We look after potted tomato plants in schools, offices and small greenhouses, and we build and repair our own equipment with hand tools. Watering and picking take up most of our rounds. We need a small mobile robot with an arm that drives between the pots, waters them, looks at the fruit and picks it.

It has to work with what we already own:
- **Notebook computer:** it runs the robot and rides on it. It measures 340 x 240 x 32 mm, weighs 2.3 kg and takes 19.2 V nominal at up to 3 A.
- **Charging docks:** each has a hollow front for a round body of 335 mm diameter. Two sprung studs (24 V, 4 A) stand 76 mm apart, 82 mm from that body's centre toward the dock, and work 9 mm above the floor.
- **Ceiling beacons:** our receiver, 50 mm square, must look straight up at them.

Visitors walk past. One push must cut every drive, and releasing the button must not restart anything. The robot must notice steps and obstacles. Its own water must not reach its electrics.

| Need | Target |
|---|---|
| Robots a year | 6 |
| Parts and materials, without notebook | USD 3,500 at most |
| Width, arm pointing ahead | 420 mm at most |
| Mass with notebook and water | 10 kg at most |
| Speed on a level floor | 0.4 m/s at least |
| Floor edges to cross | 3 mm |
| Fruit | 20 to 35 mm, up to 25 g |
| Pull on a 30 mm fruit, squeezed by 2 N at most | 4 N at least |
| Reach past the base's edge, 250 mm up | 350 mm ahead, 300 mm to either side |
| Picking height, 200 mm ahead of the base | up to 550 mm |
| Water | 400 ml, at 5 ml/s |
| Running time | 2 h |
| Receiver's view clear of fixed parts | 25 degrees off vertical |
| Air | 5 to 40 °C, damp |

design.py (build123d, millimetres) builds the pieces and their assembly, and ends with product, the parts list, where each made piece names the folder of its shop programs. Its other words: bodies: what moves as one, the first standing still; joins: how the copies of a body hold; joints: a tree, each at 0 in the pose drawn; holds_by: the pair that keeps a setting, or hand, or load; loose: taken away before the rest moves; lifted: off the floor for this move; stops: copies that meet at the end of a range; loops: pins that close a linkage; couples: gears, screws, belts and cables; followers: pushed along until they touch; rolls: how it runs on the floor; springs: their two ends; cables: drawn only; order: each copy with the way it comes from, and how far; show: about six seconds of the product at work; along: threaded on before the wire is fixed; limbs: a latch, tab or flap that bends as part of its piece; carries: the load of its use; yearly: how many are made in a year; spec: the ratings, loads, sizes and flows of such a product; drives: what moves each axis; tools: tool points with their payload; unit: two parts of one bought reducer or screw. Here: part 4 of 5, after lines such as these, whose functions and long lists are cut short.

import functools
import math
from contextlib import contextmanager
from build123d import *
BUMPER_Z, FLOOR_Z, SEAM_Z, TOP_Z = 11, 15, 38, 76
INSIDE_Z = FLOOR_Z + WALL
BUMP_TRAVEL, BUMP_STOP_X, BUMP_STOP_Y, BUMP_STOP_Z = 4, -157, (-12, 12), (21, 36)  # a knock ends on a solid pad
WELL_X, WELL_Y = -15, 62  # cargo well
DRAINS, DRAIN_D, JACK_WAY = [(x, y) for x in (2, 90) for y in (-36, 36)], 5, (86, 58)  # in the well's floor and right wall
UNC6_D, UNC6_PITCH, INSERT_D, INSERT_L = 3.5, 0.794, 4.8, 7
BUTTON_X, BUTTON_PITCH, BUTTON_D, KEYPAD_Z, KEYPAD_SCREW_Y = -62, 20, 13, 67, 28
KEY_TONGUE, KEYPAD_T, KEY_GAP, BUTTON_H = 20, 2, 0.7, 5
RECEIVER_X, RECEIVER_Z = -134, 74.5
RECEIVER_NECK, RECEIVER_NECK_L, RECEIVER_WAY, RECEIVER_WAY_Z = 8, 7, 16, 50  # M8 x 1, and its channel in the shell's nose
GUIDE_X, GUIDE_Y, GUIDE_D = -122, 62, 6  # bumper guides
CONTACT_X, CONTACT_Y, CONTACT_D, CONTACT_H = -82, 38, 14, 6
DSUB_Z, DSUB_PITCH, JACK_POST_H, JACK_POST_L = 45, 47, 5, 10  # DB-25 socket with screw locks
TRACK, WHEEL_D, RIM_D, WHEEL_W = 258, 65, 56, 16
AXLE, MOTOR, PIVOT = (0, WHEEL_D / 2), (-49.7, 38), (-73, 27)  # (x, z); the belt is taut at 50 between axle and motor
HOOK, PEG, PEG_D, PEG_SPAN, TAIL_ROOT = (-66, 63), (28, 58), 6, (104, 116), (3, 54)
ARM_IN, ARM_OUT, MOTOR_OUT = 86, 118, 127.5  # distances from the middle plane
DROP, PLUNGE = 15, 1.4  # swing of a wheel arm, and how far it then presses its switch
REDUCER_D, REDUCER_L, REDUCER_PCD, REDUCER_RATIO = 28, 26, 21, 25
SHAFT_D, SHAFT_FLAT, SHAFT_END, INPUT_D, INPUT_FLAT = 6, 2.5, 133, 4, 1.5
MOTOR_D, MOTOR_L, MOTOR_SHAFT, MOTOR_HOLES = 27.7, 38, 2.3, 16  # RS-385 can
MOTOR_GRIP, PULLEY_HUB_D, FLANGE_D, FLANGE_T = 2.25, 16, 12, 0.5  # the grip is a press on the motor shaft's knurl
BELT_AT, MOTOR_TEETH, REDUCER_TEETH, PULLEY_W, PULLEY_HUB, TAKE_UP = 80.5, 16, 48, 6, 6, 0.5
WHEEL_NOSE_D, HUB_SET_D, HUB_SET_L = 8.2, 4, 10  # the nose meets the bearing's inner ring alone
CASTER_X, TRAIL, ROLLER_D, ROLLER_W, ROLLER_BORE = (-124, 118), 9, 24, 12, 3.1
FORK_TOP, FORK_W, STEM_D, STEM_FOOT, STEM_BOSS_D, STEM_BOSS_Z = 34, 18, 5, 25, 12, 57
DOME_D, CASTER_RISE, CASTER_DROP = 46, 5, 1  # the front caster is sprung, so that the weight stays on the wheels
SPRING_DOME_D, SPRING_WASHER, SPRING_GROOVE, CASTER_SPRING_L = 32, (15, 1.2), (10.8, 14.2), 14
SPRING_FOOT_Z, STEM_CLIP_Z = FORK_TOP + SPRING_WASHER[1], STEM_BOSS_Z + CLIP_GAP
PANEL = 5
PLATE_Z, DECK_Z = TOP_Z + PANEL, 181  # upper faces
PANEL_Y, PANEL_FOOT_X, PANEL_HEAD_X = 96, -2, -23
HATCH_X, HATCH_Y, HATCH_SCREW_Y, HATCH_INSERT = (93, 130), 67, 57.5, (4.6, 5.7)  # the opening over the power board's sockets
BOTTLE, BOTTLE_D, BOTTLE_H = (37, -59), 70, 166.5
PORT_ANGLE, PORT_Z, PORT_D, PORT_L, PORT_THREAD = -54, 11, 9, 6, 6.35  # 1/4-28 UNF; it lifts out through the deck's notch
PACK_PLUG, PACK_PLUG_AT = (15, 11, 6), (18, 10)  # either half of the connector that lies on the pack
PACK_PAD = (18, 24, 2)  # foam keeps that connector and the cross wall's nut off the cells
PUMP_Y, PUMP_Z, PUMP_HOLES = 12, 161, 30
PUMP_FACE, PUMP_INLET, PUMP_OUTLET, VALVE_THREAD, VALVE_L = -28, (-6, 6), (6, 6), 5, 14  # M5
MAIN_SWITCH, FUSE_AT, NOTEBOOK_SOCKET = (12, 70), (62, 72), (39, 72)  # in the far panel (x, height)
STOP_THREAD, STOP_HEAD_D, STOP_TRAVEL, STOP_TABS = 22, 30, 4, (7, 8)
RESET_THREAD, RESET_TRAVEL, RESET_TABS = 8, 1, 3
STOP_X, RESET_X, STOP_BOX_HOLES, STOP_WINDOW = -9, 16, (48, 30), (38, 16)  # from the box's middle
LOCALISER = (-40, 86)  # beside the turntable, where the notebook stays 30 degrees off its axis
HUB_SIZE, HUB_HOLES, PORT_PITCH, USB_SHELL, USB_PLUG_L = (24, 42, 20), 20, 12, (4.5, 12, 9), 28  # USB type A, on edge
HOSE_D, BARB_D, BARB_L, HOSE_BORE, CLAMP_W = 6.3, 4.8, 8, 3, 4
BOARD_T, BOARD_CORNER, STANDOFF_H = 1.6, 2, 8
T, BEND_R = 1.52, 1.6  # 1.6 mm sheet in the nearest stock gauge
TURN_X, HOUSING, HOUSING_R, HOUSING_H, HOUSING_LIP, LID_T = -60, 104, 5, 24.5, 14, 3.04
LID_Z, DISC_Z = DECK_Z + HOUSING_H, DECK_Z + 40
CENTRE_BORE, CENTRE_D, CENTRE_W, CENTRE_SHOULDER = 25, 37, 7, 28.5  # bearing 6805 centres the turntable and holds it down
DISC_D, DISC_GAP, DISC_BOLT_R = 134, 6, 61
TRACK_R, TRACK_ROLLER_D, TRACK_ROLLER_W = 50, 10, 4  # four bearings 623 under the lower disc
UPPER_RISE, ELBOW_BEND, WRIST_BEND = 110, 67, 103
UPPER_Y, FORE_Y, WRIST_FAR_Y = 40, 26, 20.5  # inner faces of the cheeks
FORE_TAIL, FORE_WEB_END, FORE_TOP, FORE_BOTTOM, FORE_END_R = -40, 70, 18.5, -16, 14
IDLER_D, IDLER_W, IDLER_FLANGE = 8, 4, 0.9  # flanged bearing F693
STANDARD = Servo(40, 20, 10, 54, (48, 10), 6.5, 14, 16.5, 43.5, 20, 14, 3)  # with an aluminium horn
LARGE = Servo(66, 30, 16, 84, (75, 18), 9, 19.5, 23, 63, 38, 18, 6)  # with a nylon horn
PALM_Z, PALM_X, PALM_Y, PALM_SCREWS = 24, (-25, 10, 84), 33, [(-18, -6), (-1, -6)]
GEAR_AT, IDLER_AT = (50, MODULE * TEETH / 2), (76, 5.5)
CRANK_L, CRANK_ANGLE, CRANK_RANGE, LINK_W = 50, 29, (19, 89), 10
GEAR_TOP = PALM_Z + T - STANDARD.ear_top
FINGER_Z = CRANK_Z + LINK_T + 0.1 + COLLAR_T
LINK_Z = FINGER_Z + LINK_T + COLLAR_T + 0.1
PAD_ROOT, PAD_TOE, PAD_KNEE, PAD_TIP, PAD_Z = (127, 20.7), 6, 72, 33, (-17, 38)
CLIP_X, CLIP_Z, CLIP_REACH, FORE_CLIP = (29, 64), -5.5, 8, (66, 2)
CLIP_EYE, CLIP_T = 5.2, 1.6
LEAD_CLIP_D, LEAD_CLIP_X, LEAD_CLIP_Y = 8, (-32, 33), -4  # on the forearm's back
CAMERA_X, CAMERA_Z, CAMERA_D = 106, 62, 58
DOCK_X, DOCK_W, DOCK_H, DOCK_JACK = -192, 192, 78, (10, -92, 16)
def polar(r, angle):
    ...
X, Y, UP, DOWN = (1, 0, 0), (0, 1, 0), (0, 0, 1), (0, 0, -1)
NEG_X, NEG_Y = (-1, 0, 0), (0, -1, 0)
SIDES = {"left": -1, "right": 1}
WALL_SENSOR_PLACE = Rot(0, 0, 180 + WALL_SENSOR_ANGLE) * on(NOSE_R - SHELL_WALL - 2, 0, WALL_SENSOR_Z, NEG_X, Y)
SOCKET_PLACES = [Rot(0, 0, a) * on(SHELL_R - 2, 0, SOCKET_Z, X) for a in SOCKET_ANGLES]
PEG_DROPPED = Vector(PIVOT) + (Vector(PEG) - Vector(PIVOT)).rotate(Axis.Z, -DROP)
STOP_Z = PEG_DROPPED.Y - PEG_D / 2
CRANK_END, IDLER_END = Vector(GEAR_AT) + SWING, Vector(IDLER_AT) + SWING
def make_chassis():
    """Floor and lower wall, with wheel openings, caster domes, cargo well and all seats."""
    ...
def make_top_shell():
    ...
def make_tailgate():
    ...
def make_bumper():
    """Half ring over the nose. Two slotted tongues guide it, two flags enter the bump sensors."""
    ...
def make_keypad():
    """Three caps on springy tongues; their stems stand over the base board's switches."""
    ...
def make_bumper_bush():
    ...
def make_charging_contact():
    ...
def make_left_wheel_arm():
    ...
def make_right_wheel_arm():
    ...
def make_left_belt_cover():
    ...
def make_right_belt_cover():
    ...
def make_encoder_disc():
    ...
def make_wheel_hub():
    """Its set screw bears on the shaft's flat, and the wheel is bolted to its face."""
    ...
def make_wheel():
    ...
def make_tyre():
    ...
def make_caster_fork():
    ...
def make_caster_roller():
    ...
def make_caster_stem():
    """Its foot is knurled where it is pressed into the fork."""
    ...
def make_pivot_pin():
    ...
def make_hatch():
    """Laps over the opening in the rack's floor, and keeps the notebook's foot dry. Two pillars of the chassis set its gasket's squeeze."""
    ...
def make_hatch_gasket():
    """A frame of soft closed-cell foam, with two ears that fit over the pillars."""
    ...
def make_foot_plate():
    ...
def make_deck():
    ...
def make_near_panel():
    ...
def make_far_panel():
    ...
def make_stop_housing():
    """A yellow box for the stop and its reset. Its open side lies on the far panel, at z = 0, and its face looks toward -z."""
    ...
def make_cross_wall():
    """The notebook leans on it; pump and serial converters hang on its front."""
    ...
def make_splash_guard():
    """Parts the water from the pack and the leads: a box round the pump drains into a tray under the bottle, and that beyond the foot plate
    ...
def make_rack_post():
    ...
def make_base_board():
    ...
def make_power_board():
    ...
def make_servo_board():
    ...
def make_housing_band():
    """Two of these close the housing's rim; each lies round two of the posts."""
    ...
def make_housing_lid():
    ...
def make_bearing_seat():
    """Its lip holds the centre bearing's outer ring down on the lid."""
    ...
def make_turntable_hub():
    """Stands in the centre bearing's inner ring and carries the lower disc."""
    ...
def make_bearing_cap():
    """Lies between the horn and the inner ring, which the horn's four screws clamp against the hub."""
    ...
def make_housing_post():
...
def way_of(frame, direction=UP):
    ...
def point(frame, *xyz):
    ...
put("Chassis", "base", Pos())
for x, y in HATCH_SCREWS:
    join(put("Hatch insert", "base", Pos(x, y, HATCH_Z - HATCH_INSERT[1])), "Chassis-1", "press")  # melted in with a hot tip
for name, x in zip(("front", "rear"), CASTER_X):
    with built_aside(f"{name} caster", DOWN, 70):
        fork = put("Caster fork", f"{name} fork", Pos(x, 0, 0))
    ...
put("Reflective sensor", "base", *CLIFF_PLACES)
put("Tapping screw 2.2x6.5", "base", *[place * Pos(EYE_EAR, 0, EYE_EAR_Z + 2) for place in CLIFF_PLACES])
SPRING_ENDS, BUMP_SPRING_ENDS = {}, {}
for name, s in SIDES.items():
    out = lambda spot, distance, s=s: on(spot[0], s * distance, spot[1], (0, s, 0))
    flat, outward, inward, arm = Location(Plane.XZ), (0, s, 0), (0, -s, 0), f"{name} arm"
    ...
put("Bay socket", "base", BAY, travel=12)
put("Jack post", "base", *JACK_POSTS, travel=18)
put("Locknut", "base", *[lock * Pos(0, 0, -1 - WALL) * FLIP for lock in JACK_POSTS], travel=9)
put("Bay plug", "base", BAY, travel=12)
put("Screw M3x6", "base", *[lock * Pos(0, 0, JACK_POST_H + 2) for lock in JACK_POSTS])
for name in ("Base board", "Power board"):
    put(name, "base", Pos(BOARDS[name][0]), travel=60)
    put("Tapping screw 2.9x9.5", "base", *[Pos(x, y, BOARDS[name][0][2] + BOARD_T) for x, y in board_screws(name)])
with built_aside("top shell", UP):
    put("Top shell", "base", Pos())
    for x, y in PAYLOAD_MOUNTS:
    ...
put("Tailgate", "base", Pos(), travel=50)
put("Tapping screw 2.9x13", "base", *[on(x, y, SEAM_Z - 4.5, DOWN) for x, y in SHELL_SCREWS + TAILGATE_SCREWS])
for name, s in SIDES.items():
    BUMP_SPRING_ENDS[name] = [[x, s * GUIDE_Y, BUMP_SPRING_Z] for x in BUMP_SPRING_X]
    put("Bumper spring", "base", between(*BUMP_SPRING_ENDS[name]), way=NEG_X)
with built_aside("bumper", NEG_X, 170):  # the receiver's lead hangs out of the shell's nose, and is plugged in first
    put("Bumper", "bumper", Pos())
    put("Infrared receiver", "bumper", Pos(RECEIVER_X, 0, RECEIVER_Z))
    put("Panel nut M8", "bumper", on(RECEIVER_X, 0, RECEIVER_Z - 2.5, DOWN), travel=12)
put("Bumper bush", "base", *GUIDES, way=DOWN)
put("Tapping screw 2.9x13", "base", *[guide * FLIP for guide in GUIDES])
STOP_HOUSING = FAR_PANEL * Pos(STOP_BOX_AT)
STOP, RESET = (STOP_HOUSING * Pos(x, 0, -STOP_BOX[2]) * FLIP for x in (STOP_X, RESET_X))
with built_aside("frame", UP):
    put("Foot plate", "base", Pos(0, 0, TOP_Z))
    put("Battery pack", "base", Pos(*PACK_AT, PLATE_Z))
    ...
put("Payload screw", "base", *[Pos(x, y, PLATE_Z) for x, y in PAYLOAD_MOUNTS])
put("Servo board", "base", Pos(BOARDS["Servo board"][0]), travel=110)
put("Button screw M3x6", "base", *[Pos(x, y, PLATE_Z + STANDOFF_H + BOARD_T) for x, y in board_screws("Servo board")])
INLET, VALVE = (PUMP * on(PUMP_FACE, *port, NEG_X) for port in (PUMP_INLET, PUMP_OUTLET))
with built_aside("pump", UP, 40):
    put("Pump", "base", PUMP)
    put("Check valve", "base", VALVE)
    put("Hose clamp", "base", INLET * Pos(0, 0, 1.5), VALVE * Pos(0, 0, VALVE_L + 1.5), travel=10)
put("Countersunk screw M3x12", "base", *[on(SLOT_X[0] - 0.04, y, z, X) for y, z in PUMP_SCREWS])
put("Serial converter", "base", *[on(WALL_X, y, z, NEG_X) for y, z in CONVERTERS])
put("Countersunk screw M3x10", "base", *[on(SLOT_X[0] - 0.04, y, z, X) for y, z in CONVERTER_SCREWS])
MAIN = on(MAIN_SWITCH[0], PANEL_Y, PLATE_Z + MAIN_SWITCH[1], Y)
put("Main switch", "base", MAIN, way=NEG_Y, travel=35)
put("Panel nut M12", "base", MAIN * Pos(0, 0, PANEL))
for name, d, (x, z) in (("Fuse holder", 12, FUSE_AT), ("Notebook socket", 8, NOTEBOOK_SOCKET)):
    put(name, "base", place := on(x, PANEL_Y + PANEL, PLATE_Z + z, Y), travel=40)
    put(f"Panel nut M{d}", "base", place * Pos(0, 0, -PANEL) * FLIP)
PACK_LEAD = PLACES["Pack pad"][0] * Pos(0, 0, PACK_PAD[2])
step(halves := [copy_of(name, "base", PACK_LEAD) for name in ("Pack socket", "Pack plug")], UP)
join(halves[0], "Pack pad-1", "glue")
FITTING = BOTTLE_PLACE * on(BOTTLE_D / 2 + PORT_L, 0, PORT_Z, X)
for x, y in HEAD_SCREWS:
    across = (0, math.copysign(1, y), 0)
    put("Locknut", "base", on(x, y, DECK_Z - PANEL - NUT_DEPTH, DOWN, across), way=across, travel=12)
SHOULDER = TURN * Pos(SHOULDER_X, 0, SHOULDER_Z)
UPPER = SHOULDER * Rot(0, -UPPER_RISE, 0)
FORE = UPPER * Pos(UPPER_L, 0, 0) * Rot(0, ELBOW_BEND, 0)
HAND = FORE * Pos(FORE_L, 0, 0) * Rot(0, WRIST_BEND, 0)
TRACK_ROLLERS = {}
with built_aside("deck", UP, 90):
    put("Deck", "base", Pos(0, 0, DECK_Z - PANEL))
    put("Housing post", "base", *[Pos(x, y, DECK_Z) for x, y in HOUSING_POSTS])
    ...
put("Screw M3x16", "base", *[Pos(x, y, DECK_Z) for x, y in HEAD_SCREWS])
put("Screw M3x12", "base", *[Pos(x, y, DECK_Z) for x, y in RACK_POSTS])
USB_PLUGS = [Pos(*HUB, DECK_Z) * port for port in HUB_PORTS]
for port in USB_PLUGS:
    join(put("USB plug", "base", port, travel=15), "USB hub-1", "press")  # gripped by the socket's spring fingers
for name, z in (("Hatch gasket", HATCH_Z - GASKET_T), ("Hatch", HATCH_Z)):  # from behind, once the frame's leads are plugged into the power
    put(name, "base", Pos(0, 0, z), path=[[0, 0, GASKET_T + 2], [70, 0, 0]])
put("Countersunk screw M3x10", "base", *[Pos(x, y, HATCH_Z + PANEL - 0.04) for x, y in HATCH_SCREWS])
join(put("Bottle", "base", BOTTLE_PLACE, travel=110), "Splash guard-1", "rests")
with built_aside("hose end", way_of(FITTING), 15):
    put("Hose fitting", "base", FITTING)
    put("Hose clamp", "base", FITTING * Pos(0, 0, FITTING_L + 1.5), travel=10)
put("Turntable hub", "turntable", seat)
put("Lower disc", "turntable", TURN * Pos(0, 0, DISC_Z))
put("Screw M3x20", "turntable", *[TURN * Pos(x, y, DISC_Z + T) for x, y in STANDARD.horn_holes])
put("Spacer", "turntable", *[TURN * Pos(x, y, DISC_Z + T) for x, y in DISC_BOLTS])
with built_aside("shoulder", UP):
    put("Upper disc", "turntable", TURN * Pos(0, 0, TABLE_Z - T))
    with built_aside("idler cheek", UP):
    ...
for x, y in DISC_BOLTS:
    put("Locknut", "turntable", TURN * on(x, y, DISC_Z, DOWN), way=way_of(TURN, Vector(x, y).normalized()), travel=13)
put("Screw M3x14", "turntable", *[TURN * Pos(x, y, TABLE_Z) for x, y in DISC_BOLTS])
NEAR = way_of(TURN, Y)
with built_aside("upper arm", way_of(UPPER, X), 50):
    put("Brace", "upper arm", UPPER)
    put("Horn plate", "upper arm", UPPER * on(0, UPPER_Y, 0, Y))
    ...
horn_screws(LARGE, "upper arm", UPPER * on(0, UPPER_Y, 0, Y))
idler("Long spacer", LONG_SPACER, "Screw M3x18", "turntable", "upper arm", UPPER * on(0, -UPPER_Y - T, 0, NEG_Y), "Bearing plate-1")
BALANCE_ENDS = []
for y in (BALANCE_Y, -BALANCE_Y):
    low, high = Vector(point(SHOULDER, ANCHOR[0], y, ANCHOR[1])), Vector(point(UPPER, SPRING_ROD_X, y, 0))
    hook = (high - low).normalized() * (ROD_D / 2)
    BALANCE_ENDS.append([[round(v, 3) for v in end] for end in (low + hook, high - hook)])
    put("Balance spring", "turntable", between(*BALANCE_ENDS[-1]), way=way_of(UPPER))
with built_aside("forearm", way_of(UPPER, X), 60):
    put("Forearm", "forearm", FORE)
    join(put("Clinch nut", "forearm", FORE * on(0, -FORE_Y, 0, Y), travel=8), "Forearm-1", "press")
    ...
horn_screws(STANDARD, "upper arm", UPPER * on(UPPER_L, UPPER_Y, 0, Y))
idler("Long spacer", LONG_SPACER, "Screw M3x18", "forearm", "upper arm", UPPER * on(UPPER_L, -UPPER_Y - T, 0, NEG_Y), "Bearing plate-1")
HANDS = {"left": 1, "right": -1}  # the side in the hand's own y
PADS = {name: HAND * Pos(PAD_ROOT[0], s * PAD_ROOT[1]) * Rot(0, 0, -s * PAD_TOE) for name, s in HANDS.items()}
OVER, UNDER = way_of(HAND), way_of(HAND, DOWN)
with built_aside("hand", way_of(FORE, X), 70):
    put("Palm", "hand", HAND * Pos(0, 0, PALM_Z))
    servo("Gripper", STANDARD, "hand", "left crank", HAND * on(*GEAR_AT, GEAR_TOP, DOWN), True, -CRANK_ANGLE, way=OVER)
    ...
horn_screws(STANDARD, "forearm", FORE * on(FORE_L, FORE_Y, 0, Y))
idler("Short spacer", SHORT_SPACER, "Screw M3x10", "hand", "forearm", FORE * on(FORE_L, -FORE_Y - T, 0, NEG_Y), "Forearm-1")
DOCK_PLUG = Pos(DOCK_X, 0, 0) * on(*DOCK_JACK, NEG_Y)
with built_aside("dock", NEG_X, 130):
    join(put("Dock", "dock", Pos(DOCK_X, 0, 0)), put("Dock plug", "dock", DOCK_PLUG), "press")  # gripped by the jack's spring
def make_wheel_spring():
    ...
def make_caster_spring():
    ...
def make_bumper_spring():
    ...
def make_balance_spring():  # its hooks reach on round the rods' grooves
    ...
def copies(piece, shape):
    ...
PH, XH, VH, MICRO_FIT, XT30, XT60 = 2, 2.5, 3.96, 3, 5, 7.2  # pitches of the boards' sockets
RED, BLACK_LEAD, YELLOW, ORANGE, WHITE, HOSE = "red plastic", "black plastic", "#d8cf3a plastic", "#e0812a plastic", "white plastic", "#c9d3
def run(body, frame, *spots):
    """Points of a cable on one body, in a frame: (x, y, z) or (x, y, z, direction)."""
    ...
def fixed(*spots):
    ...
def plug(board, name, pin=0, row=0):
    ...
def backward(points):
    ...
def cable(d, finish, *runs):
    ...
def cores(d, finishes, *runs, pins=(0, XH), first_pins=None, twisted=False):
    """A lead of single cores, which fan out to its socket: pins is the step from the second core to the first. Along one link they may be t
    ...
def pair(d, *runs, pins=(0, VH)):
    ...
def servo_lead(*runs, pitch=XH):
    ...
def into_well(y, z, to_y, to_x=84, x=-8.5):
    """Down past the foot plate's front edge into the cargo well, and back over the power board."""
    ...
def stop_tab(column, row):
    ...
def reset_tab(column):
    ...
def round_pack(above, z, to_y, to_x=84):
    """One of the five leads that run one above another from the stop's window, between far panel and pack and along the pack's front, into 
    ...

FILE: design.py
def through_deck(k):
    """The k-th lead that hangs from the elbow and slides in the deck's slot; its loop under the deck pays out as the arm stretches."""
    return fixed((12, 39 + 4.5 * k, 179, DOWN), (-10, 34 + 4 * k, 162 - k), (-46, -14 + 2 * k, 154 - 4 * k), (-84 + 4 * k, -26 + 3 * k, 136),
                 (-98 + 5 * k, 4, 116), (-66 + 3 * k, 30 - 4 * k, 128), (-36 + 5 * k, 45 - k, 121 + 2 * k))


def through_clips(angle):
    """One of the three leads that share the clips on the forearm's back."""
    y, z = (a + b for a, b in zip((LEAD_CLIP_Y + CLIP_REACH, FORE_TOP + CLIP_EYE), polar(2.1, angle)))
    return run("forearm", FORE, (LEAD_CLIP_X[1] + 10, y, z, NEG_X), (LEAD_CLIP_X[0] - 6, y, z, NEG_X))


# inside the base
for name, s in SIDES.items():
    sided = lambda body, *spots, s=s: run(body, Pos(), *[(p[0], s * p[1], *p[2:]) for p in spots])
    arm = f"{name} arm"
    pair(1.3, sided(arm, (-56, 127.6, 43), (-67, 129, 48), (-76, 116, 50)), sided("base", (-76, 88, 52), (-62, 68, 61), (-49, 57, 59)), plug("Base", f"{name} motor"), pins=(-XH, 0))
    cable(1.6, YELLOW, sided(arm, (-41, 136, 53), (-43, 132, 61), (-55, 120, 63), (-72, 106, 58)), sided("base", (-77, 82, 58), (-64, 61, 60)), plug("Base", f"{name} encoder"))
    pair(1, sided("base", (39, 113, 24.5, X), (58, 110, 31), (70, 95, 35), (58, 78, 44), (25, 71, 59), (-8, 69, 63), (-26, 62, 63), (-34, 46, 59)), plug("Base", f"{name} drop"), pins=(0, -PH))
    cable(1.6, WHITE, sided("base", (-92, 109.5, 28, UP), (-91, 104, 44), (-84, 84, 56), (-73, 61, 60)), plug("Base", f"{name} outer cliff"))
    cable(1.6, WHITE, sided("base", (-138, 37, 28, UP), (-134, 32, 45), (-118, 25, 56), (-99, 24, 58)), plug("Base", f"{name} inner cliff"))
    cable(1.6, ORANGE, sided("base", (-106, 84, 36.5, UP), (-102, 79, 50), (-87, 60, 59)), plug("Base", f"{name} bump"))
    cable(1.8, RED if s < 0 else BLACK_LEAD, sided("base", (CONTACT_X + 10, CONTACT_Y, INSIDE_Z + 1.6, X), (-46, 42, 23), (-16, 44, 28, X)),
          fixed((12, s * 44, 38), (16, s * 30 - 12, 55), (25, s * 9 - 31, 59)), plug("Power", "charge", s * MICRO_FIT / 2, -MICRO_FIT / 2))
cable(1.6, WHITE, run("base", WALL_SENSOR_PLACE, (0, 0, 10, UP)), fixed((-96, 80, 56), (-94, 52, 60)), plug("Base", "wall"))
cores(1, (RED, YELLOW, BLACK_LEAD), run("bumper", Pos(), (RECEIVER_X, 0, RECEIVER_Z - RECEIVER_NECK_L - 3, DOWN)), fixed((-133, -5.5, 59), (-123, -12, 57.5), (-102, -9, 58)), plug("Base", "receiver"), pins=(0, -PH))
cable(1.8, BLACK_LEAD, run("base", SOCKET_PLACES[0], (0, 0, -16, DOWN)), fixed((69, 100, 52), (55, 78, 57), (25, 70, 65), (-13, 69, 67), (-28, 58, 67), (-34, 33, 60)), plug("Base", "serial"))
pair(1.6, run("base", SOCKET_PLACES[1], (0, 0, -13, DOWN)), fixed((95, 92, 55), (JACK_WAY[0], WELL_Y, JACK_WAY[1], NEG_Y), (60, 12, 58), (40, -25, 58)), plug("Power", "charge", row=MICRO_FIT / 2), pins=(0, -MICRO_FIT))
cores(1.3, (WHITE, YELLOW, BLACK_LEAD, RED), fixed((-22, 10, 47, (-1, 0, 0.8)), (-28, 10, 54), (-36, 10, 57, NEG_X)), plug("Base", "bay"))

# supply
PACK_LEADS = ((4.5, 2.4, RED), (0, 2.4, BLACK_LEAD), (-4.5, 1.6, WHITE))  # plus, minus and thermistor
for x, d, finish in PACK_LEADS:
    cable(d, finish, run("base", PACK_LEAD, (x, -24, -PACK_PAD[2], (0, 1, 0.7)), (x, -PACK_PLUG[1], 3, Y)))
PLUS, MINUS, THERMISTOR = (run("base", PACK_LEAD, (x, PACK_PLUG[1], 3, Y)) for x, _, _ in PACK_LEADS)
cable(2.4, RED, PLUS, fixed((31, 44, 142), (52, 54, 150), (62, 71, 153, Y)))
cable(2.4, RED, fixed((58, 75, 153, NEG_X), (42, 65, 149), (26, 40, 148), (2, 2, 142)), into_well(-24, 66, -34, 100), plug("Power", "pack", -XT60 / 2))
cable(2.4, BLACK_LEAD, MINUS, fixed((6, 34, 140, NEG_X), (-7, 24, 135), (-5, -8, 118)), into_well(-20, 69, -24, 100), plug("Power", "pack", XT60 / 2))
cable(1.6, WHITE, THERMISTOR, fixed((6, 29, 138, NEG_X), (-4, 19, 129), (-3, -8, 113)), into_well(-16, 72, -44, 86), plug("Power", "thermistor"))
for k in (-1, 1):
    cable(2.4, RED, run("base", MAIN, (6 * k, 0, -26, DOWN)), fixed((6 + 3 * k, 40, 149 + 3 * k), (-7 - 2 * k, 4 + 2 * k, 130)), into_well(-10 + 2 * k, 63, -26 + 4 * k), plug("Power", "main", k * XT30 / 2))
    cable(2, RED, stop_tab(-1, k), round_pack(-4 * k, 64, 2 + 2 * k, 92), plug("Power", "stop", 2 * k))
    cable(1.3, ORANGE, stop_tab(1, k), round_pack(-1.5 * k, 68, -10 + PH * k), plug("Power", "latch", PH * k))
cable(1.3, WHITE, reset_tab(1), run("base", STOP_HOUSING, (RESET_X + 1, 0, 1, UP), (RESET_X - 7, 0, 9, NEG_X)), round_pack(0, 68, -10), plug("Power", "latch"))
cable(1.3, ORANGE, reset_tab(-1), run("base", STOP_HOUSING, (RESET_X - 2, -2, 0, UP), (RESET_X - 11, -4, 9, NEG_X)), backward(stop_tab(1, 1)))
pair(1.8, fixed((NOTEBOOK_SOCKET[0], PANEL_Y + PANEL - 13, PLATE_Z + NOTEBOOK_SOCKET[1], NEG_Y), (32, 60, 155), (6, 28, 164), (-15, 4, 138)), into_well(-3, 66, -14, 108), plug("Power", "notebook"), pins=(0, MICRO_FIT))
pair(1.8, fixed((13, -3, DSUB_Z, X), (27, -6, 54), (50, -10, 59), (76, -12, 59)), plug("Power", "base"), pins=(0, 2 * MICRO_FIT))
cores(2, (RED, BLACK_LEAD, BLACK_LEAD, ORANGE), backward(plug("Servo", "supply")), fixed((-36, 38, 111), (-19, 28, 112)), into_well(27, 65, 41), plug("Power", "servo"), pins=(0, VH), first_pins=(-VH, 0))
pair(1.4, fixed((65, 40, PUMP_Z + 3, Y), (62, 48, PUMP_Z + 2), (48, 50, 158, NEG_X), (26, 38, 160), (-10, 22, 150)), into_well(12, 71, 44, 98), plug("Power", "pump"), pins=(0, XH))
cable(3, YELLOW, backward(plug("Servo", "signal")), fixed((-26, 80, 114), (-15, 52, 124), (-10, 28, 121)), into_well(18, 64, 24, 104), plug("Power", "signal"))

# data
cable(2.2, BLACK_LEAD, fixed((73, 52, 144, NEG_X), (44, 42, 143), (24, 16, 145), (0, -14, 138)), into_well(-28, 61, -21, 26), fixed((40, -6, 60), (27, 5, 52), (13, 4, DSUB_Z + 2, NEG_X)))
cable(2.2, BLACK_LEAD, fixed((73, 62, 167, NEG_X), (30, 62, 167), (-4, 68, 158), (-13, 76, 120)), plug("Servo", "serial"))
USB_LEADS = [run("base", port, (0, 0, USB_PLUG_L, DOWN)) for port in USB_PLUGS]
cable(3, WHITE, fixed((73, 56, 149, NEG_X), (34, 39, 160), (10, 26, 179, UP), (16, 18, 193)), USB_LEADS[0])
cable(3, WHITE, fixed((73, 52, 168, NEG_X), (34, 44, 162), (7, 31, 181, UP), (14, 27, 193)), USB_LEADS[1])
cable(3, WHITE, fixed((LOCALISER[0] + 25, 72, 191, X), (2, 69, 192), (20.5, 45.5, 192, NEG_Y)), USB_LEADS[2])
cable(3, BLACK_LEAD, run("hand", HAND, (CAMERA_X - CAMERA_D / 2, 0, CAMERA_Z, NEG_X), (45, -10, 64), (0, -14, 50), (-44, -16, 26)),
      run("forearm", FORE, (98, -12, 52)), through_clips(90), fixed((108, 140, 206, (0.2, 0.5, -1)), (97, 146, 187), (82, 118, 185, NEG_Y)), USB_LEADS[3])

# arm
servo_lead(run("hand", HAND, (20, 14, 50, NEG_X), (-8, 15, 44), (-36, 13, 31), (-50, 10, 8)), run("forearm", FORE, (96, 9, 42)), through_clips(-30), run("forearm", FORE, (-58, 5, 13)), through_deck(0), plug("Servo", "gripper"))
servo_lead(run("hand", HAND, (-30, -12, 0, NEG_X), (-45, -6, -8)), run("forearm", FORE, (94, 3, 36)), through_clips(210), run("forearm", FORE, (-58, 0, 12)), through_deck(1), plug("Servo", "wrist"))
servo_lead(run("forearm", FORE, (-30, 2, 0, NEG_X), (-48, -2, -5)), through_deck(2), plug("Servo", "elbow"), pitch=VH)
servo_lead(run("turntable", SHOULDER, (16, -16, 0, X), (44, -20, -4), (68, -24, -22)), fixed((-146, 30, 190), (-134, 8, 150), (-116, -16, 108), (-104, 14, 98), (-94, 38, 124)), plug("Servo", "shoulder"), pitch=VH)
servo_lead(fixed((-30, 0, 166, X), (-20, 1, 156, DOWN), (-36, 16, 142), (-60, 44, 122)), plug("Servo", "turntable"))
cores(1.6, (YELLOW, BLACK_LEAD), run("left finger", PADS["left"], (PAD_KNEE + 12, -0.6, PAD_Z[0] - 0.5, (-1, -0.2, -0.3)), (60, -3, -19.3, NEG_X), (0, -3, -19.3, NEG_X)), run("hand", HAND, (70, 14, -24)),
      run("forearm", FORE, (72, 8, -34), (30, 6, -26)), run("upper arm", UPPER, (96, 4, -22), (50, 4, -26)), run("turntable", SHOULDER, (60, 6, -6)),
      fixed((-148, 2, 190), (-140, 22, 150), (-128, 44, 104), (-118, 6, 92), (-108, -30, 124), (-112, 0, 160), (-100, 56, 136)), plug("Servo", "force"), pins=(0, -PH), twisted=True)

# water: from the bottle's port to the pump, and from its check valve over the deck and up the arm to the nozzle
cable(HOSE_D, "#dfe3d6 plastic", run("base", FITTING, (0, 0, FITTING_L + 1, UP), (0, 0, FITTING_L + BARB_L, UP)),
      fixed((89, -130, 88), (100, -159, 76), (80, -182, 71), (54, -182, 89), (60, -147, 120), (70, -100, 131, (0.1, 1, 0.3)), (76, -58, 160)), run("base", INLET, (0, 0, BARB_L + 2, DOWN), (0, 0, 1, DOWN)))
cable(HOSE_D, HOSE, run("base", VALVE, (0, 0, VALVE_L + 1, UP), (0, 0, VALVE_L + BARB_L, UP)),
      fixed((76, -65, 145), (71, -98, 116), (86, -126, 104), (113, -133, 90), (152, -130, 74), (176, -116, 101), (158, -116, 144),
                          (130, -122, 172), (98, -124, 187, NEG_X), (24, -122, 188), (-17, -105, 197), (-40, -82, 219)),
      run("upper arm", Pos(), (-47, -62, 251), (-38, -52, 313), (-29, -49, 379)), run("forearm", FORE, (26, 46, 10), *[(FORE_CLIP[0] + dx, FORE_Y + T + CLIP_EYE, FORE_CLIP[1] + CLIP_REACH, X) for dx in (-4, 4)], (110, 46, 2)),
      run("hand", HAND, (40, 58, 6)), run("left finger", PADS["left"], (-30, 30, -5), (6, 9, 1), (CLIP_X[0], CLIP_EYE, CLIP_Z + CLIP_REACH, X)), run("left finger", NOZZLE, (0, 0, 3, UP)))

# the dock's cord lies round its back
cable(3, BLACK_LEAD, run("dock", DOCK_PLUG, (-20, 0, 12, NEG_X)), run("dock", Pos(DOCK_X, 0, 0), (-30, -84, 14), (-34, -40, 1.6, Y), (-34, 20, 1.6, Y)))


if __name__ == "__main__":
    assembly = Compound(children=[
        *copies("Chassis", make_chassis()),  # Chassis
        *copies("Top shell", make_top_shell()),  # Top shell
        *copies("Tailgate", make_tailgate()),  # Tailgate
        *copies("Bumper", make_bumper()),  # Bumper
        *copies("Keypad", make_keypad()),  # Keypad
        *copies("Bumper bush", make_bumper_bush()),  # Bumper bush
        *copies("Charging contact", make_charging_contact()),  # Charging contact
        *copies("Left wheel arm", make_left_wheel_arm()),  # Left wheel arm
        *copies("Right wheel arm", make_right_wheel_arm()),  # Right wheel arm
        *copies("Left belt cover", make_left_belt_cover()),  # Left belt cover
        *copies("Right belt cover", make_right_belt_cover()),  # Right belt cover
        *copies("Encoder disc", make_encoder_disc()),  # Encoder disc
        *copies("Wheel", make_wheel()),  # Wheel
        *copies("Wheel hub", make_wheel_hub()),  # Wheel hub
        *copies("Tyre", make_tyre()),  # Tyre
        *copies("Caster fork", make_caster_fork()),  # Caster fork
        *copies("Caster roller", make_caster_roller()),  # Caster roller
        *copies("Caster stem", make_caster_stem()),  # Caster stem
        *copies("Pivot pin", make_pivot_pin()),  # Pivot pin
        *copies("Wheel spring", make_wheel_spring()),  # Wheel spring
        *copies("Caster spring", make_caster_spring()),  # Caster spring
        *copies("Bumper spring", make_bumper_spring()),  # Bumper spring
        *copies("Balance spring", make_balance_spring()),  # Balance spring
        *copies("Base board", make_base_board()),  # Base board
        *copies("Power board", make_power_board()),  # Power board
        *copies("Servo board", make_servo_board()),  # Servo board
        *copies("Foot plate", make_foot_plate()),  # Foot plate

        *copies("Deck", make_deck()),  # Deck
        *copies("Near panel", make_near_panel()),  # Near panel
        *copies("Far panel", make_far_panel()),  # Far panel
        *copies("Cross wall", make_cross_wall()),  # Cross wall
        *copies("Hatch", make_hatch()),  # Hatch
        *copies("Hatch gasket", make_hatch_gasket()),  # Hatch gasket
        *copies("Stop housing", make_stop_housing()),  # Stop housing
        *copies("Splash guard", make_splash_guard()),  # Splash guard
        *copies("Rack post", make_rack_post()),  # Rack post
        *copies("Housing band", make_housing_band()),  # Housing band
        *copies("Housing lid", make_housing_lid()),  # Housing lid
        *copies("Housing post", make_housing_post()),  # Housing post
        *copies("Bearing seat", make_bearing_seat()),  # Bearing seat
        *copies("Turntable hub", make_turntable_hub()),  # Turntable hub
        *copies("Bearing cap", make_bearing_cap()),  # Bearing cap
        *copies("Roller bracket", make_roller_bracket()),  # Roller bracket
        *copies("Nut plate", make_nut_plate()),  # Nut plate
        *copies("Lower disc", make_lower_disc()),  # Lower disc
        *copies("Upper disc", make_upper_disc()),  # Upper disc
        *copies("Servo cheek", make_servo_cheek()),  # Servo cheek
        *copies("Idler cheek", make_idler_cheek()),  # Idler cheek
        *copies("Horn plate", make_horn_plate()),  # Horn plate
        *copies("Bearing plate", make_bearing_plate()),  # Bearing plate
        *copies("Brace", make_brace()),  # Brace
        *copies("Anchor rod", make_anchor_rod()),  # Anchor rod
        *copies("Brace rod", make_brace_rod()),  # Brace rod
        *copies("Long spacer", make_long_spacer()),  # Long spacer
        *copies("Short spacer", make_short_spacer()),  # Short spacer
        *copies("Forearm", make_forearm()),  # Forearm
        *copies("Wrist bracket", make_wrist_bracket()),  # Wrist bracket
        *copies("Palm", make_palm()),  # Palm
        *copies("Camera plate", make_camera_plate()),  # Camera plate
        *copies("Gear", make_gear()),  # Gear
        *copies("Crank", make_crank()),  # Crank
        *copies("Idler link", make_idler_link()),  # Idler link
        *copies("Gear post", make_gear_post()),  # Gear post
        *copies("Link post", make_link_post()),  # Link post
        *copies("Pivot bush", make_pivot_bush()),  # Pivot bush
        *copies("Left finger", make_left_finger()),  # Left finger
        *copies("Right finger", make_right_finger()),  # Right finger
        *copies("Left pad", make_left_pad()),  # Left pad
        *copies("Right pad", make_right_pad()),  # Right pad
        *copies("Pad lining", make_pad_lining()),  # Pad lining
        *copies("Tip lining", make_tip_lining()),  # Tip lining
        *copies("Tip cup", make_tip_cup()),  # Tip cup
        *copies("Finger cap", make_finger_cap()),  # Finger cap
        *copies("Forearm edging", make_forearm_edging()),  # Forearm edging
        *copies("Pad edging", make_pad_edging()),  # Pad edging
        *copies("Nozzle", make_nozzle()),  # Nozzle
        *copies("Turntable servo", make_servo_case(STANDARD)),  # Turntable servo
        *copies("Turntable horn", make_servo_horn(STANDARD)),  # Turntable horn
        *copies("Shoulder servo", make_servo_case(LARGE)),  # Shoulder servo
        *copies("Shoulder horn", make_servo_horn(LARGE)),  # Shoulder horn
        *copies("Elbow servo", make_servo_case(STANDARD)),  # Elbow servo
        *copies("Elbow horn", make_servo_horn(STANDARD)),  # Elbow horn
        *copies("Wrist servo", make_servo_case(STANDARD)),  # Wrist servo
        *copies("Wrist horn", make_servo_horn(STANDARD)),  # Wrist horn
        *copies("Gripper servo", make_servo_case(STANDARD)),  # Gripper servo
        *copies("Gripper horn", make_servo_horn(STANDARD)),  # Gripper horn
        *copies("Motor can", make_motor_can()),  # Motor can
        *copies("Motor rotor", make_motor_rotor()),  # Motor rotor
        *copies("Reducer housing", make_reducer_housing()),  # Reducer housing
        *copies("Reducer input", make_reducer_input()),  # Reducer input
        *copies("Reducer output", make_reducer_output()),  # Reducer output
        *copies("Belt", make_belt()),  # Belt
        *copies("Motor pulley", make_motor_pulley()),  # Motor pulley
        *copies("Reducer pulley", make_reducer_pulley()),  # Reducer pulley
        *copies("Wheel bearing inner ring", make_ring(6, 8.2, 5)),  # Wheel bearing inner ring
        *copies("Wheel bearing outer ring", make_ring(8.6, 13, 5)),  # Wheel bearing outer ring
        *copies("Idler inner ring", make_ring(3, 4.7, IDLER_W)),  # Idler inner ring
        *copies("Idler outer ring", make_idler_outer_ring()),  # Idler outer ring
        *copies("Roller inner ring", make_ring(3, 5.2, TRACK_ROLLER_W)),  # Roller inner ring
        *copies("Roller outer ring", make_roller_outer_ring()),  # Roller outer ring
        *copies("Centre inner ring", make_ring(CENTRE_BORE, 28.8, CENTRE_W)),  # Centre inner ring
        *copies("Centre outer ring", make_ring(29.2, CENTRE_D, CENTRE_W)),  # Centre outer ring
        *copies("Ring terminal", make_ring_terminal()),  # Ring terminal
        *copies("Standoff", make_ring(3, 6, STANDOFF_H)),  # Standoff
        *copies("Lead clip", make_p_clip(LEAD_CLIP_D)),  # Lead clip
        *copies("Fork sensor", make_fork_sensor()),  # Fork sensor
        *copies("Reflective sensor", make_reflective_sensor()),  # Reflective sensor
        *copies("Drop switch", make_drop_switch()),  # Drop switch
        *copies("Drop plunger", make_drop_plunger()),  # Drop plunger
        *copies("Infrared receiver", make_receiver()),  # Infrared receiver
        *copies("Serial socket", make_panel_socket(12, 11)),  # Serial socket
        *copies("DC socket", make_panel_socket(8, 8)),  # DC socket
        *copies("Notebook socket", make_notebook_socket()),  # Notebook socket
        *copies("Panel nut M8", make_panel_nut(8, 11, 2.5)),  # Panel nut M8
        *copies("Panel nut M12", make_panel_nut(12, 18, 6)),  # Panel nut M12
        *copies("Panel nut M22", make_panel_nut(STOP_THREAD, 25, 3)),  # Panel nut M22
        *copies("Bay socket", make_bay_socket()),  # Bay socket
        *copies("Bay plug", make_bay_plug()),  # Bay plug
        *copies("Jack post", make_jack_post()),  # Jack post
        *copies("Battery pack", make_pack()),  # Battery pack
        *copies("Pack pad", make_pack_pad()),  # Pack pad
        *copies("Pack strap", make_strap()),  # Pack strap
        *copies("Pack socket", make_pack_plug(-1)),  # Pack socket
        *copies("Pack plug", make_pack_plug(1)),  # Pack plug
        *copies("Main switch", make_main_switch()),  # Main switch
        *copies("Stop switch", make_stop_switch()),  # Stop switch
        *copies("Stop button", make_stop_button()),  # Stop button
        *copies("Reset switch", make_reset_switch()),  # Reset switch
        *copies("Reset button", make_reset_button()),  # Reset button
        *copies("Fuse holder", make_fuse_holder()),  # Fuse holder
        *copies("Bottle", make_bottle()),  # Bottle
        *copies("Pump", make_pump()),  # Pump
        *copies("Check valve", make_check_valve()),  # Check valve
        *copies("Hose fitting", make_hose_fitting()),  # Hose fitting
        *copies("Hose clamp", make_hose_clamp()),  # Hose clamp
        *copies("Serial converter", make_module(40, 16, 9, ((-14, 0), (14, 0)))),  # Serial converter
        *copies("USB hub", make_hub()),  # USB hub
        *copies("USB plug", make_usb_plug()),  # USB plug
        *copies("Localiser", make_localiser()),  # Localiser
        *copies("Camera", make_camera()),  # Camera
        *copies("Force sensor", make_force_sensor()),  # Force sensor
        *copies("Hose clip", make_p_clip(HOSE_D)),  # Hose clip
        *copies("Dock", make_dock()),  # Dock
        *copies("Dock plug", make_dock_plug()),  # Dock plug
        *copies("Spacer", make_ring(3.2, 6, DISC_GAP)),  # Spacer
        *copies("Payload insert", make_ring(UNC6_D, INSERT_D, INSERT_L)),  # Payload insert
        *copies("Hatch insert", make_ring(3, *HATCH_INSERT)),  # Hatch insert
        *copies("Payload screw", make_button_screw(UNC6_D, 11.1)),  # Payload screw
        *copies("Caster pin", make_caster_pin()),  # Caster pin
        *copies("Thrust washer", make_ring(5.3, 10, 1)),  # Thrust washer
        *copies("Seat washer", make_ring(5.3, *SPRING_WASHER)),  # Seat washer
        *copies("E-clip", make_e_clip()),  # E-clip
        *copies("Washer", make_ring(3.2, 7, 0.5)),  # Washer
        *copies("Locknut", make_locknut()),  # Locknut
        *copies("Clinch nut", make_clinch_nut()),  # Clinch nut
        *copies("Set screw", make_set_screw(3, 6)),  # Set screw
        *copies("Hub set screw", make_set_screw(HUB_SET_D, HUB_SET_L)),  # Hub set screw
        *copies("Button screw M3x6", make_button_screw(3, 6)),  # Button screw M3x6
        *copies("Countersunk screw M3x8", make_countersunk_screw(8)),  # Countersunk screw M3x8
        *copies("Countersunk screw M3x10", make_countersunk_screw(10)),  # Countersunk screw M3x10
        *copies("Countersunk screw M3x12", make_countersunk_screw(12)),  # Countersunk screw M3x12
        *copies("Countersunk screw M3x16", make_countersunk_screw(16)),  # Countersunk screw M3x16
        *copies("Screw M2.5x6", make_screw(2.5, 6)),  # Screw M2.5x6
        *copies("Screw M3x5", make_screw(3, 5)),  # Screw M3x5
        *copies("Screw M3x6", make_screw(3, 6)),  # Screw M3x6
        *copies("Screw M3x8", make_screw(3, 8)),  # Screw M3x8
        *copies("Screw M3x10", make_screw(3, 10)),  # Screw M3x10
        *copies("Screw M3x12", make_screw(3, 12)),  # Screw M3x12
        *copies("Screw M3x14", make_screw(3, 14)),  # Screw M3x14
        *copies("Screw M3x16", make_screw(3, 16)),  # Screw M3x16
        *copies("Screw M3x18", make_screw(3, 18)),  # Screw M3x18
        *copies("Screw M3x20", make_screw(3, 20)),  # Screw M3x20
        *copies("Screw M3x22", make_screw(3, 22)),  # Screw M3x22
        *copies("Screw M3x28", make_screw(3, 28)),  # Screw M3x28
        *copies("Tapping screw 2.2x6.5", make_screw(2.2, 6.5)),  # Tapping screw 2.2x6.5
        *copies("Tapping screw 2.9x9.5", make_screw(2.9, 9.5)),  # Tapping screw 2.9x9.5
        *copies("Tapping screw 2.9x13", make_screw(2.9, 13)),  # Tapping screw 2.9x13
    ])


# ---------------------------------------------------------------- product
BLACK, SMOKE = "#1c1d1f anodised aluminium", "#6b6f70 anodised aluminium"
MOTOR_NAME, REDUCER_NAME = "DC motor RS-385 14.4 V 11000 rpm, knurled shaft at both ends", "planetary reducer 28 mm, 25:1"
STOP_NAME = "emergency stop switch 22 mm, red latching mushroom, two normally closed contacts 24 V 10 A, for panels to 6 mm"
RESET_NAME = "momentary push button switch M8, normally open 24 V 1 A, for panels to 5 mm"
PACK_PLUG_NAME = "keyed connector pair XT30 (2+2), 15 A"
STANDARDS = {"Screw": "ISO7045", "Tapping screw": "TAPPING", "Countersunk screw": "ISO10642", "Button screw": "ISO7380"}
PITCHES = {2.5: 0.45, 3: 0.5, UNC6_D: UNC6_PITCH, 5: 0.8, PORT_THREAD: 0.907, 8: 1, 12: 1, 22: 1}


def made(material, finish, *names):
    return {name: {"folder": name.lower().replace(" ", "_"), "material": material, "finish": finish} for name in names}


def unit(name, grams, finish="black plastic", material="ABS", **more):
    return {"bought": name, "grams": grams, "finish": finish, "material": material, **more}


def tapped(d, spots, z0, z1):
    return [{"male": False, "d": d, "pitch": PITCHES[d], "from": [x, y, z0], "to": [x, y, z1]} for x, y in spots]


def threaded(d, length):
    return [{"male": True, "d": d, "pitch": PITCHES[d], "from": [0, 0, 0], "to": [0, 0, -length]}]


def hinge(name, parent, child, at, axis, **more):
    return {"name": name, "type": "hinge", "on": parent, "moves": child, "at": list(at), "axis": list(axis), **more}


def servo_drive(joint, stall, speed):
    return {"joint": joint, "by": [f"{joint.title()} servo-1", f"{joint.title()} horn-1"], "rated": stall / 2, "peak": stall, "speed": speed, "brake": False}


BACK_OFF = 200
GRIP_RANGE = [angle - CRANK_ANGLE for angle in CRANK_RANGE]
NUMBERED = list(enumerate(SIDES.items(), 1))

product = {
    "name": "Plant-tending mobile arm robot",
    "yearly": 6,
    "pieces": {
        **made("PA12", "#c9c9c4 plastic", "Chassis"),
        **made("PA12", "white plastic", "Top shell", "Bumper"),
        **made("PA12", "#e2dfd2 plastic", "Tailgate"),
        **made("PA12", "grey plastic", "Keypad"),
        **made("acetal (POM)", "white plastic", "Bumper bush", "Caster roller", "Nozzle"),
        **made("brass C360", "nickel", "Charging contact"),
        **made("PA12", "dark grey plastic", "Left wheel arm", "Right wheel arm", "Left belt cover", "Right belt cover", "Wheel", "Caster fork"),
        **made("acetal (POM)", "black plastic", "Encoder disc", "Foot plate", "Deck", "Near panel", "Far panel", "Cross wall", "Hatch", "Rack post", "Gear"),
        **made("PA12", "black plastic", "Splash guard"),
        **made("rubber", "black rubber", "Tyre", "Tip cup", "Finger cap", "Forearm edging", "Pad edging"),
        **made("stainless steel 303", "stainless steel", "Caster stem", "Pivot pin"),
        **made("spring steel", "steel", "Wheel spring", "Caster spring", "Bumper spring", "Balance spring"),
        **made("FR4", "green", "Base board", "Power board", "Servo board"),
        **made("aluminium 5052-H32", BLACK, "Housing band", "Housing lid", "Bearing cap", "Roller bracket", "Nut plate", "Servo cheek", "Idler cheek", "Horn plate", "Bearing plate", "Brace", "Forearm", "Wrist bracket"),
        **made("aluminium 6061-T6", "aluminium", "Wheel hub", "Housing post", "Bearing seat", "Turntable hub", "Anchor rod", "Brace rod", "Long spacer", "Short spacer"),
        **made("aluminium 5052-H32", SMOKE, "Lower disc", "Upper disc", "Palm", "Camera plate", "Crank", "Idler link", "Left finger", "Right finger", "Left pad", "Right pad"),
        **made("brass C360", "brass", "Gear post", "Link post", "Pivot bush"),
        **made("foam", "dark grey foam", "Pad lining", "Tip lining", "Hatch gasket"),
        **made("PA12", "yellow plastic", "Stop housing"),
        "Turntable servo": unit("HS-475HB servo 6 V 0.5 N m", 37),
        "Turntable horn": unit("HS-475HB servo 6 V 0.5 N m", 4, "aluminium", "aluminium 6061-T6", threads=tapped(3, STANDARD.horn_holes, -STANDARD.horn_t, 0)),
        "Shoulder servo": unit("HS-805BB servo 6 V 2.4 N m", 142),
        "Shoulder horn": unit("HS-805BB servo 6 V 2.4 N m", 12, "white plastic", "PA6", threads=tapped(3, LARGE.horn_holes, -LARGE.horn_t, 0)),
        "Elbow servo": unit("HS-7955TG servo 6 V 2.35 N m", 64),
        "Elbow horn": unit("HS-7955TG servo 6 V 2.35 N m", 4, "aluminium", "aluminium 6061-T6", threads=tapped(3, STANDARD.horn_holes, -STANDARD.horn_t, 0)),
        "Wrist servo": unit("HS-645MG servo 6 V 0.9 N m", 52),
        "Wrist horn": unit("HS-645MG servo 6 V 0.9 N m", 4, "aluminium", "aluminium 6061-T6", threads=tapped(3, STANDARD.horn_holes, -STANDARD.horn_t, 0)),
        "Gripper servo": unit("HS-322HD servo 6 V 0.35 N m", 40),
        "Gripper horn": unit("HS-322HD servo 6 V 0.35 N m", 4, "aluminium", "aluminium 6061-T6", threads=tapped(3, STANDARD.horn_holes, -STANDARD.horn_t, 0)),
        "Motor can": unit(MOTOR_NAME, 48, "steel", "steel", threads=tapped(2.5, [(0, k * MOTOR_HOLES / 2) for k in (-1, 1)], 0, 4)),
        "Motor rotor": unit(MOTOR_NAME, 24, "copper", "steel"),
        "Reducer housing": unit(REDUCER_NAME, 55, "steel", "steel", threads=tapped(3, [polar(REDUCER_PCD / 2, 90 + 120 * k) for k in range(3)], REDUCER_L, REDUCER_L - 6)),
        "Reducer input": unit(REDUCER_NAME, 5, "steel", "steel"),
        "Reducer output": unit(REDUCER_NAME, 30, "steel", "steel"),
        "Belt": unit("toothed belt 2GT-166, 4 mm wide, glass cord", 1, "black rubber", "rubber"),
        "Motor pulley": unit("toothed pulley 2GT, 16 teeth, flanged, press-on for a 2.3 mm shaft", 3, "brass", "brass"),
        "Reducer pulley": unit("toothed pulley 2GT, 48 teeth, bore 4 mm", 14, "aluminium", "aluminium 6061-T6",
                               threads=[{"male": False, "d": 3, "pitch": PITCHES[3], "from": [0, PULLEY_HUB_D / 2, PULLEY_SET_Z], "to": [0, INPUT_FLAT, PULLEY_SET_Z]}]),
        "Wheel bearing inner ring": {"bought": "BEARING 686"},
        "Wheel bearing outer ring": {"bought": "BEARING 686"},
        "Idler inner ring": unit("flanged ball bearing F693ZZ 3x8x4", 0.3, "steel", "steel"),
        "Idler outer ring": unit("flanged ball bearing F693ZZ 3x8x4", 0.7, "steel", "steel"),
        "Roller inner ring": {"bought": "BEARING 623"},
        "Roller outer ring": {"bought": "BEARING 623"},
        "Centre inner ring": {"bought": "BEARING 6805"},
        "Centre outer ring": {"bought": "BEARING 6805"},
        "Ring terminal": unit("ring terminal M3", 0.5, "tin", "copper"),
        "Standoff": unit("round threaded standoff M3 x 8", 1.4, "brass", "brass", threads=tapped(3, [(0, 0)], STANDOFF_H, 0)),
        "Lead clip": unit("P-clip 8 mm", 0.4, material="PA6"),
        "Fork sensor": unit("slotted optical sensor 5 V, 3 mm gap", 1),
        "Reflective sensor": unit("reflective infrared sensor 5 V", 3),
        "Drop switch": unit("micro switch, 5 V signal, 2 mm of travel", 1),
        "Drop plunger": unit("micro switch, 5 V signal, 2 mm of travel", 0.05, "red plastic"),
        "Infrared receiver": unit("all-round infrared receiver 5 V, M8 neck, three-pin plug", 3, "dark grey plastic", threads=threaded(RECEIVER_NECK, RECEIVER_NECK_L)),
        "Serial socket": unit("mini-DIN 7 panel socket", 4, threads=threaded(12, 11)),
        "DC socket": {"bought": "JACK 5.5x2.1"},
        "Notebook socket": unit("keyed panel socket M8, 3 poles, 30 V 4 A", 6, "nickel", "brass", threads=threaded(8, 9)),
        "Panel nut M8": unit("flat panel nut M8 x 1", 1, "nickel", "brass", threads=tapped(8, [(0, 0)], 0, 2.5)),
        "Panel nut M12": {"bought": "ISO4035 M12x1"},
        "Panel nut M22": unit("flat panel nut M22 x 1", 4, "nickel", "brass", threads=tapped(STOP_THREAD, [(0, 0)], 0, 3)),
        "Bay socket": unit("DB-25 connector socket", 12, "steel", "steel"),
        "Bay plug": unit("DB-25 connector plug with metal hood", 22, "zinc", "zinc"),
        "Jack post": unit("screw lock M3 for D connectors", 1, "nickel", "brass", threads=threaded(3, JACK_POST_L) + tapped(3, [(0, 0)], JACK_POST_H, 0.4)),
        "Battery pack": unit("lithium-polymer battery pack 19.2 V 130 Wh, charged to 21 V, with protection board and 10k thermistor", 1000, "#2f5fa8 plastic"),
        "Pack strap": unit("hook-and-loop strap 20 mm", 8, "black fabric", "fabric"),
        "Pack pad": unit("self-adhesive foam pad 18 x 24 x 2", 0.1, "dark grey foam", "foam"),
        "Pack socket": unit(PACK_PLUG_NAME, 2, "yellow plastic", "PA6"),
        "Pack plug": unit(PACK_PLUG_NAME, 2, "yellow plastic", "PA6"),
        "Main switch": unit("toggle switch 24 V 15 A, M12 bush 12 long", 22, threads=[{"male": True, "d": 12, "pitch": PITCHES[12], "from": [0, 0, 12], "to": [0, 0, 0]}]),
        "Stop switch": unit(STOP_NAME, 20, threads=threaded(STOP_THREAD, 14)),
        "Stop button": unit(STOP_NAME, 6, "red plastic"),
        "Reset switch": unit(RESET_NAME, 4, "nickel", "brass", threads=threaded(RESET_THREAD, 9)),
        "Reset button": unit(RESET_NAME, 0.2, "blue plastic"),
        "Fuse holder": unit("panel fuse holder with time-lag fuse 5 x 20, 10 A", 8, threads=threaded(12, 13)),
        "Bottle": unit("wide-mouth bottle 500 ml with self-sealing port 1/4-28 UNF", 50, "#dcdee2 plastic", "HDPE",
                       threads=[{"male": False, "d": PORT_THREAD, "pitch": PITCHES[PORT_THREAD], "from": [BOTTLE_D / 2 + PORT_L, 0, PORT_Z], "to": [BOTTLE_D / 2 - 1, 0, PORT_Z]}]),
        "Hose fitting": unit("finger-tight swivel fitting 1/4-28 UNF with 4 mm barb, which opens the bottle's port", 1, "white plastic", "PP", threads=threaded(PORT_THREAD, PORT_L)),
        "Check valve": unit("spring check valve M5 with 4 mm barb, opens at 0.1 bar", 2, "white plastic", "PP", threads=threaded(VALVE_THREAD, VALVE_THREAD)),
        "Hose clamp": unit("hose clamp, crimp ring 7 mm", 0.4, "stainless steel", "stainless steel 304"),
        "Pump": unit("diaphragm water pump 6 V 3 W", 70, "grey plastic", threads=tapped(3, [(k * PUMP_HOLES / 2, 0) for k in (-1, 1)], 0, 7) + [
            {"male": False, "d": VALVE_THREAD, "pitch": PITCHES[VALVE_THREAD], "from": [PUMP_FACE, *PUMP_OUTLET], "to": [PUMP_FACE + VALVE_THREAD + 1, *PUMP_OUTLET]}]),
        "Serial converter": unit("USB-serial converter 5 V", 12, "#2f5fa8 plastic", threads=tapped(3, [(-14, 0), (14, 0)], 0, 6)),
        "USB hub": unit("USB hub, 4 ports, 5 V", 25, threads=tapped(3, [(0, k * HUB_HOLES / 2) for k in (-1, 1)], 0, 6)),
        "USB plug": unit("moulded USB type A plug of a lead", 4),
        "Localiser": unit("infrared ceiling localiser 5 V with USB lead", 60, threads=tapped(3, [(-18, 18), (18, -18)], 0, 6)),
        "Camera": unit("ball webcam, USB 5 V", 70, threads=tapped(3, [(0, 0)], PALM_Z + 2 * T - CAMERA_Z, PALM_Z + 2 * T - CAMERA_Z + 8)),
        "Force sensor": unit("force-sensing resistor 0 to 10 N", 0.3, material="PET"),
        "Hose clip": unit("P-clip 6 mm", 0.3, material="PA6"),
        "Dock": unit("charging dock 24 V 4 A with infrared beacon", 350, "#a9a9ab plastic", prop=True),
        "Dock plug": unit("angled plug 5.5 x 2.1 of a mains adapter 24 V 4 A", 6, prop=True),
        "Spacer": unit("nylon spacer 3.2 x 6 x 6", 0.15, "white plastic", "PA6"),
        "Payload insert": unit("knurled heat-set insert 6-32 UNC", 0.5, "brass", "brass", threads=tapped(UNC6_D, [(0, 0)], INSERT_L, 0)),
        "Hatch insert": unit("knurled heat-set insert M3", 0.4, "brass", "brass", threads=tapped(3, [(0, 0)], HATCH_INSERT[1], 0)),
        "Payload screw": unit("button head socket screw 6-32 UNC x 7/16", 1.3, "steel", "steel", threads=threaded(UNC6_D, 11.1)),
        "Caster pin": unit("steel pin 3 x 18, knurled at one end", 1, "steel", "steel"),
        "Thrust washer": {"bought": "NYLON M5"},
        "Seat washer": unit("large nylon washer 5.3 x 15 x 1.2", 0.2, "white plastic", "PA6"),
        "E-clip": {"bought": "DIN6799 3.2"},
        "Washer": {"bought": "ISO7089 M3"},
        "Locknut": {"bought": "ISO10511 M3"},
        "Clinch nut": {"bought": "CLINCH M3"},
        "Set screw": {"bought": "ISO4026 M3x6"},
        "Hub set screw": {"bought": "ISO4026 M4x10"},
        **{name: {"bought": f"{STANDARDS[kind]} {size}"} for name in PLACES for kind, _, size in [name.rpartition(" ")] if kind in STANDARDS},
    },
    "bodies": BODIES,
    "joins": JOINS,
    "joints": [
        # Each arm joint has its servo's 180 degrees, but for the elbow, whose bend ends at 90, before the folded arm's fingers meet the turntable.
        # The controller sets that limit, and keeps the arm off bottle, deck and turntable.
        hinge("turntable", "base", "turntable", (TURN_X, 0, DISC_Z), UP, range=[-90, 90]),
        hinge("shoulder", "turntable", "upper arm", point(UPPER, 0, 0, 0), NEAR, range=[UPPER_RISE - 180, UPPER_RISE]),
        hinge("elbow", "upper arm", "forearm", point(FORE, 0, 0, 0), NEAR, range=[-40 - ELBOW_BEND, 90 - ELBOW_BEND]),
        hinge("wrist", "forearm", "hand", point(HAND, 0, 0, 0), NEAR, range=[-60 - WRIST_BEND, 120 - WRIST_BEND]),
        hinge("gripper", "hand", "left crank", point(HAND, *GEAR_AT, GEAR_TOP), OVER, range=GRIP_RANGE),
        hinge("right crank", "hand", "right crank", point(HAND, GEAR_AT[0], -GEAR_AT[1], GEAR_TOP), OVER),
        *[hinge(f"{name} link", "hand", f"{name} link", point(HAND, IDLER_AT[0], s * IDLER_AT[1], LINK_Z), OVER) for name, s in HANDS.items()],
        *[hinge(f"{name} finger", f"{name} crank", f"{name} finger", point(HAND, CRANK_END.X, s * CRANK_END.Y, FINGER_Z), OVER) for name, s in HANDS.items()],
        *[hinge(name, "base", name, point(place, 0, 0, TRACK_ROLLER_W / 2), way_of(place)) for name, place in TRACK_ROLLERS.items()],

        *[joint for name, s in SIDES.items() for joint in (
            hinge(f"{name} drop", "base", f"{name} arm", (PIVOT[0], s * (ARM_IN + ARM_OUT) / 2, PIVOT[1]), Y, range=[0, DROP], lifted=True),
            {"name": f"{name} plunger", "type": "slide", "on": "base", "moves": f"{name} plunger", "at": [PEG_DROPPED.X, s * (PEG_SPAN[1] - 2.9), STOP_Z], "axis": list(UP), "range": [-PLUNGE - 0.1, 0]},
            hinge(f"{name} wheel", f"{name} arm", f"{name} wheel", (AXLE[0], s * TRACK / 2, AXLE[1]), NEG_Y),
            hinge(f"{name} input", f"{name} arm", f"{name} input", (AXLE[0], s * BELT_AT, AXLE[1]), NEG_Y),
            hinge(f"{name} rotor", f"{name} arm", f"{name} rotor", (MOTOR[0], s * BELT_AT, MOTOR[1]), NEG_Y))],
        {"name": "front swivel", "type": "turn-slide", "on": "base", "moves": "front fork", "at": [CASTER_X[0], 0, SPRING_FOOT_Z + CASTER_SPRING_L], "axis": list(UP),
         "range": {"slide": [-CASTER_DROP, CASTER_RISE]}, "lifted": True},
        hinge("rear swivel", "base", "rear fork", (CASTER_X[1], 0, FORK_TOP), UP),
        *[hinge(f"{name} roller", f"{name} fork", f"{name} roller", (x + TRAIL, 0, ROLLER_D / 2), NEG_Y) for name, x in zip(("front", "rear"), CASTER_X)],
        {"name": "bump", "type": "slide", "on": "base", "moves": "bumper", "at": [GUIDE_X, 0, FLOOR_Z], "axis": list(X), "range": [0, BUMP_TRAVEL]},
        *[{"name": name.lower(), "type": "slide", "on": "base", "moves": f"{name.lower()} button", "at": point(place, 0, 0, 0), "axis": list(NEG_Y), "range": [0, travel],
           "holds_by": [f"{name} switch-1", f"{name} button-1"]} for name, place, travel in (("Stop", STOP, STOP_TRAVEL), ("Reset", RESET, RESET_TRAVEL))],
        # The dock is no part of the robot: it stands on the floor, and the robot drives off it
        {"name": "undock", "type": "slide", "on": "base", "moves": "dock", "at": [DOCK_X, 0, 0], "axis": list(NEG_X), "range": [0, BACK_OFF], "loose": True},
    ],
    "stops": [
        *[{"joint": f"{name} drop", "at": at, "between": [f"{name.title()} wheel arm-1", stop]} for name in SIDES for at, stop in ((0, "Top shell-1"), (DROP, "Chassis-1"))],
        *[{"joint": "front swivel.slide", "at": at, "between": [stop, "Chassis-1"]} for at, stop in ((-CASTER_DROP, "E-clip-1"), (CASTER_RISE, "Seat washer-1"))],
        *[{"joint": "bump", "at": at, "between": ["Bumper-1", stop]} for at, stop in ((0, "Bumper bush-1"), (BUMP_TRAVEL, "Chassis-1"))],
    ],
    "loops": [{"between": [f"{name} link", f"{name} finger"], "at": point(HAND, IDLER_END.X, s * IDLER_END.Y, LINK_Z), "axis": OVER} for name, s in HANDS.items()],
    "couples": [
        {"follows": "right crank", "drive": "gripper", "ratio": -1, "between": ["Gear-2", "Gear-1"]},
        *[couple for k, (name, _) in NUMBERED for couple in (
            {"follows": f"{name} input", "drive": f"{name} wheel", "ratio": REDUCER_RATIO, "between": [f"Reducer input-{k}", f"Reducer output-{k}"], "unit": True},
            {"follows": f"{name} rotor", "drive": f"{name} input", "between": [f"Motor pulley-{k}", f"Reducer pulley-{k}"], "belt": f"Belt-{k}"})],
    ],
    "limbs": [{"name": f"{name} key", "of": "Keypad-1", "box": [[-8, y - 8, -25], [KEY_TONGUE - 5, y + 8, 15]], "at": [BUTTON_X + KEY_TONGUE - 5, y, KEYPAD_Z - 0.5],
               "axis": list(NEG_Y), "range": [0, 3]} for name, y in (("power", -BUTTON_PITCH), ("play", 0), ("advance", BUTTON_PITCH))],
    "followers": [{"joint": f"{name} plunger", "between": [f"Drop plunger-{k}", f"{name.title()} wheel arm-1"], "toward": 1} for k, (name, _) in NUMBERED],
    "springs": [
        *[{"copy": f"Wheel spring-{k}", "from": [f"{name} arm", SPRING_ENDS[name][0]], "to": ["base", SPRING_ENDS[name][1]]} for k, (name, _) in NUMBERED],
        {"copy": "Caster spring-1", "from": ["front fork", [CASTER_X[0], 0, SPRING_FOOT_Z]], "to": ["base", [CASTER_X[0], 0, SPRING_FOOT_Z + CASTER_SPRING_L]]},
        *[{"copy": f"Bumper spring-{k}", "from": ["bumper", BUMP_SPRING_ENDS[name][0]], "to": ["base", BUMP_SPRING_ENDS[name][1]]} for k, (name, _) in NUMBERED],
        *[{"copy": f"Balance spring-{k}", "from": ["turntable", low], "to": ["upper arm", high]} for k, (low, high) in enumerate(BALANCE_ENDS, 1)],
    ],
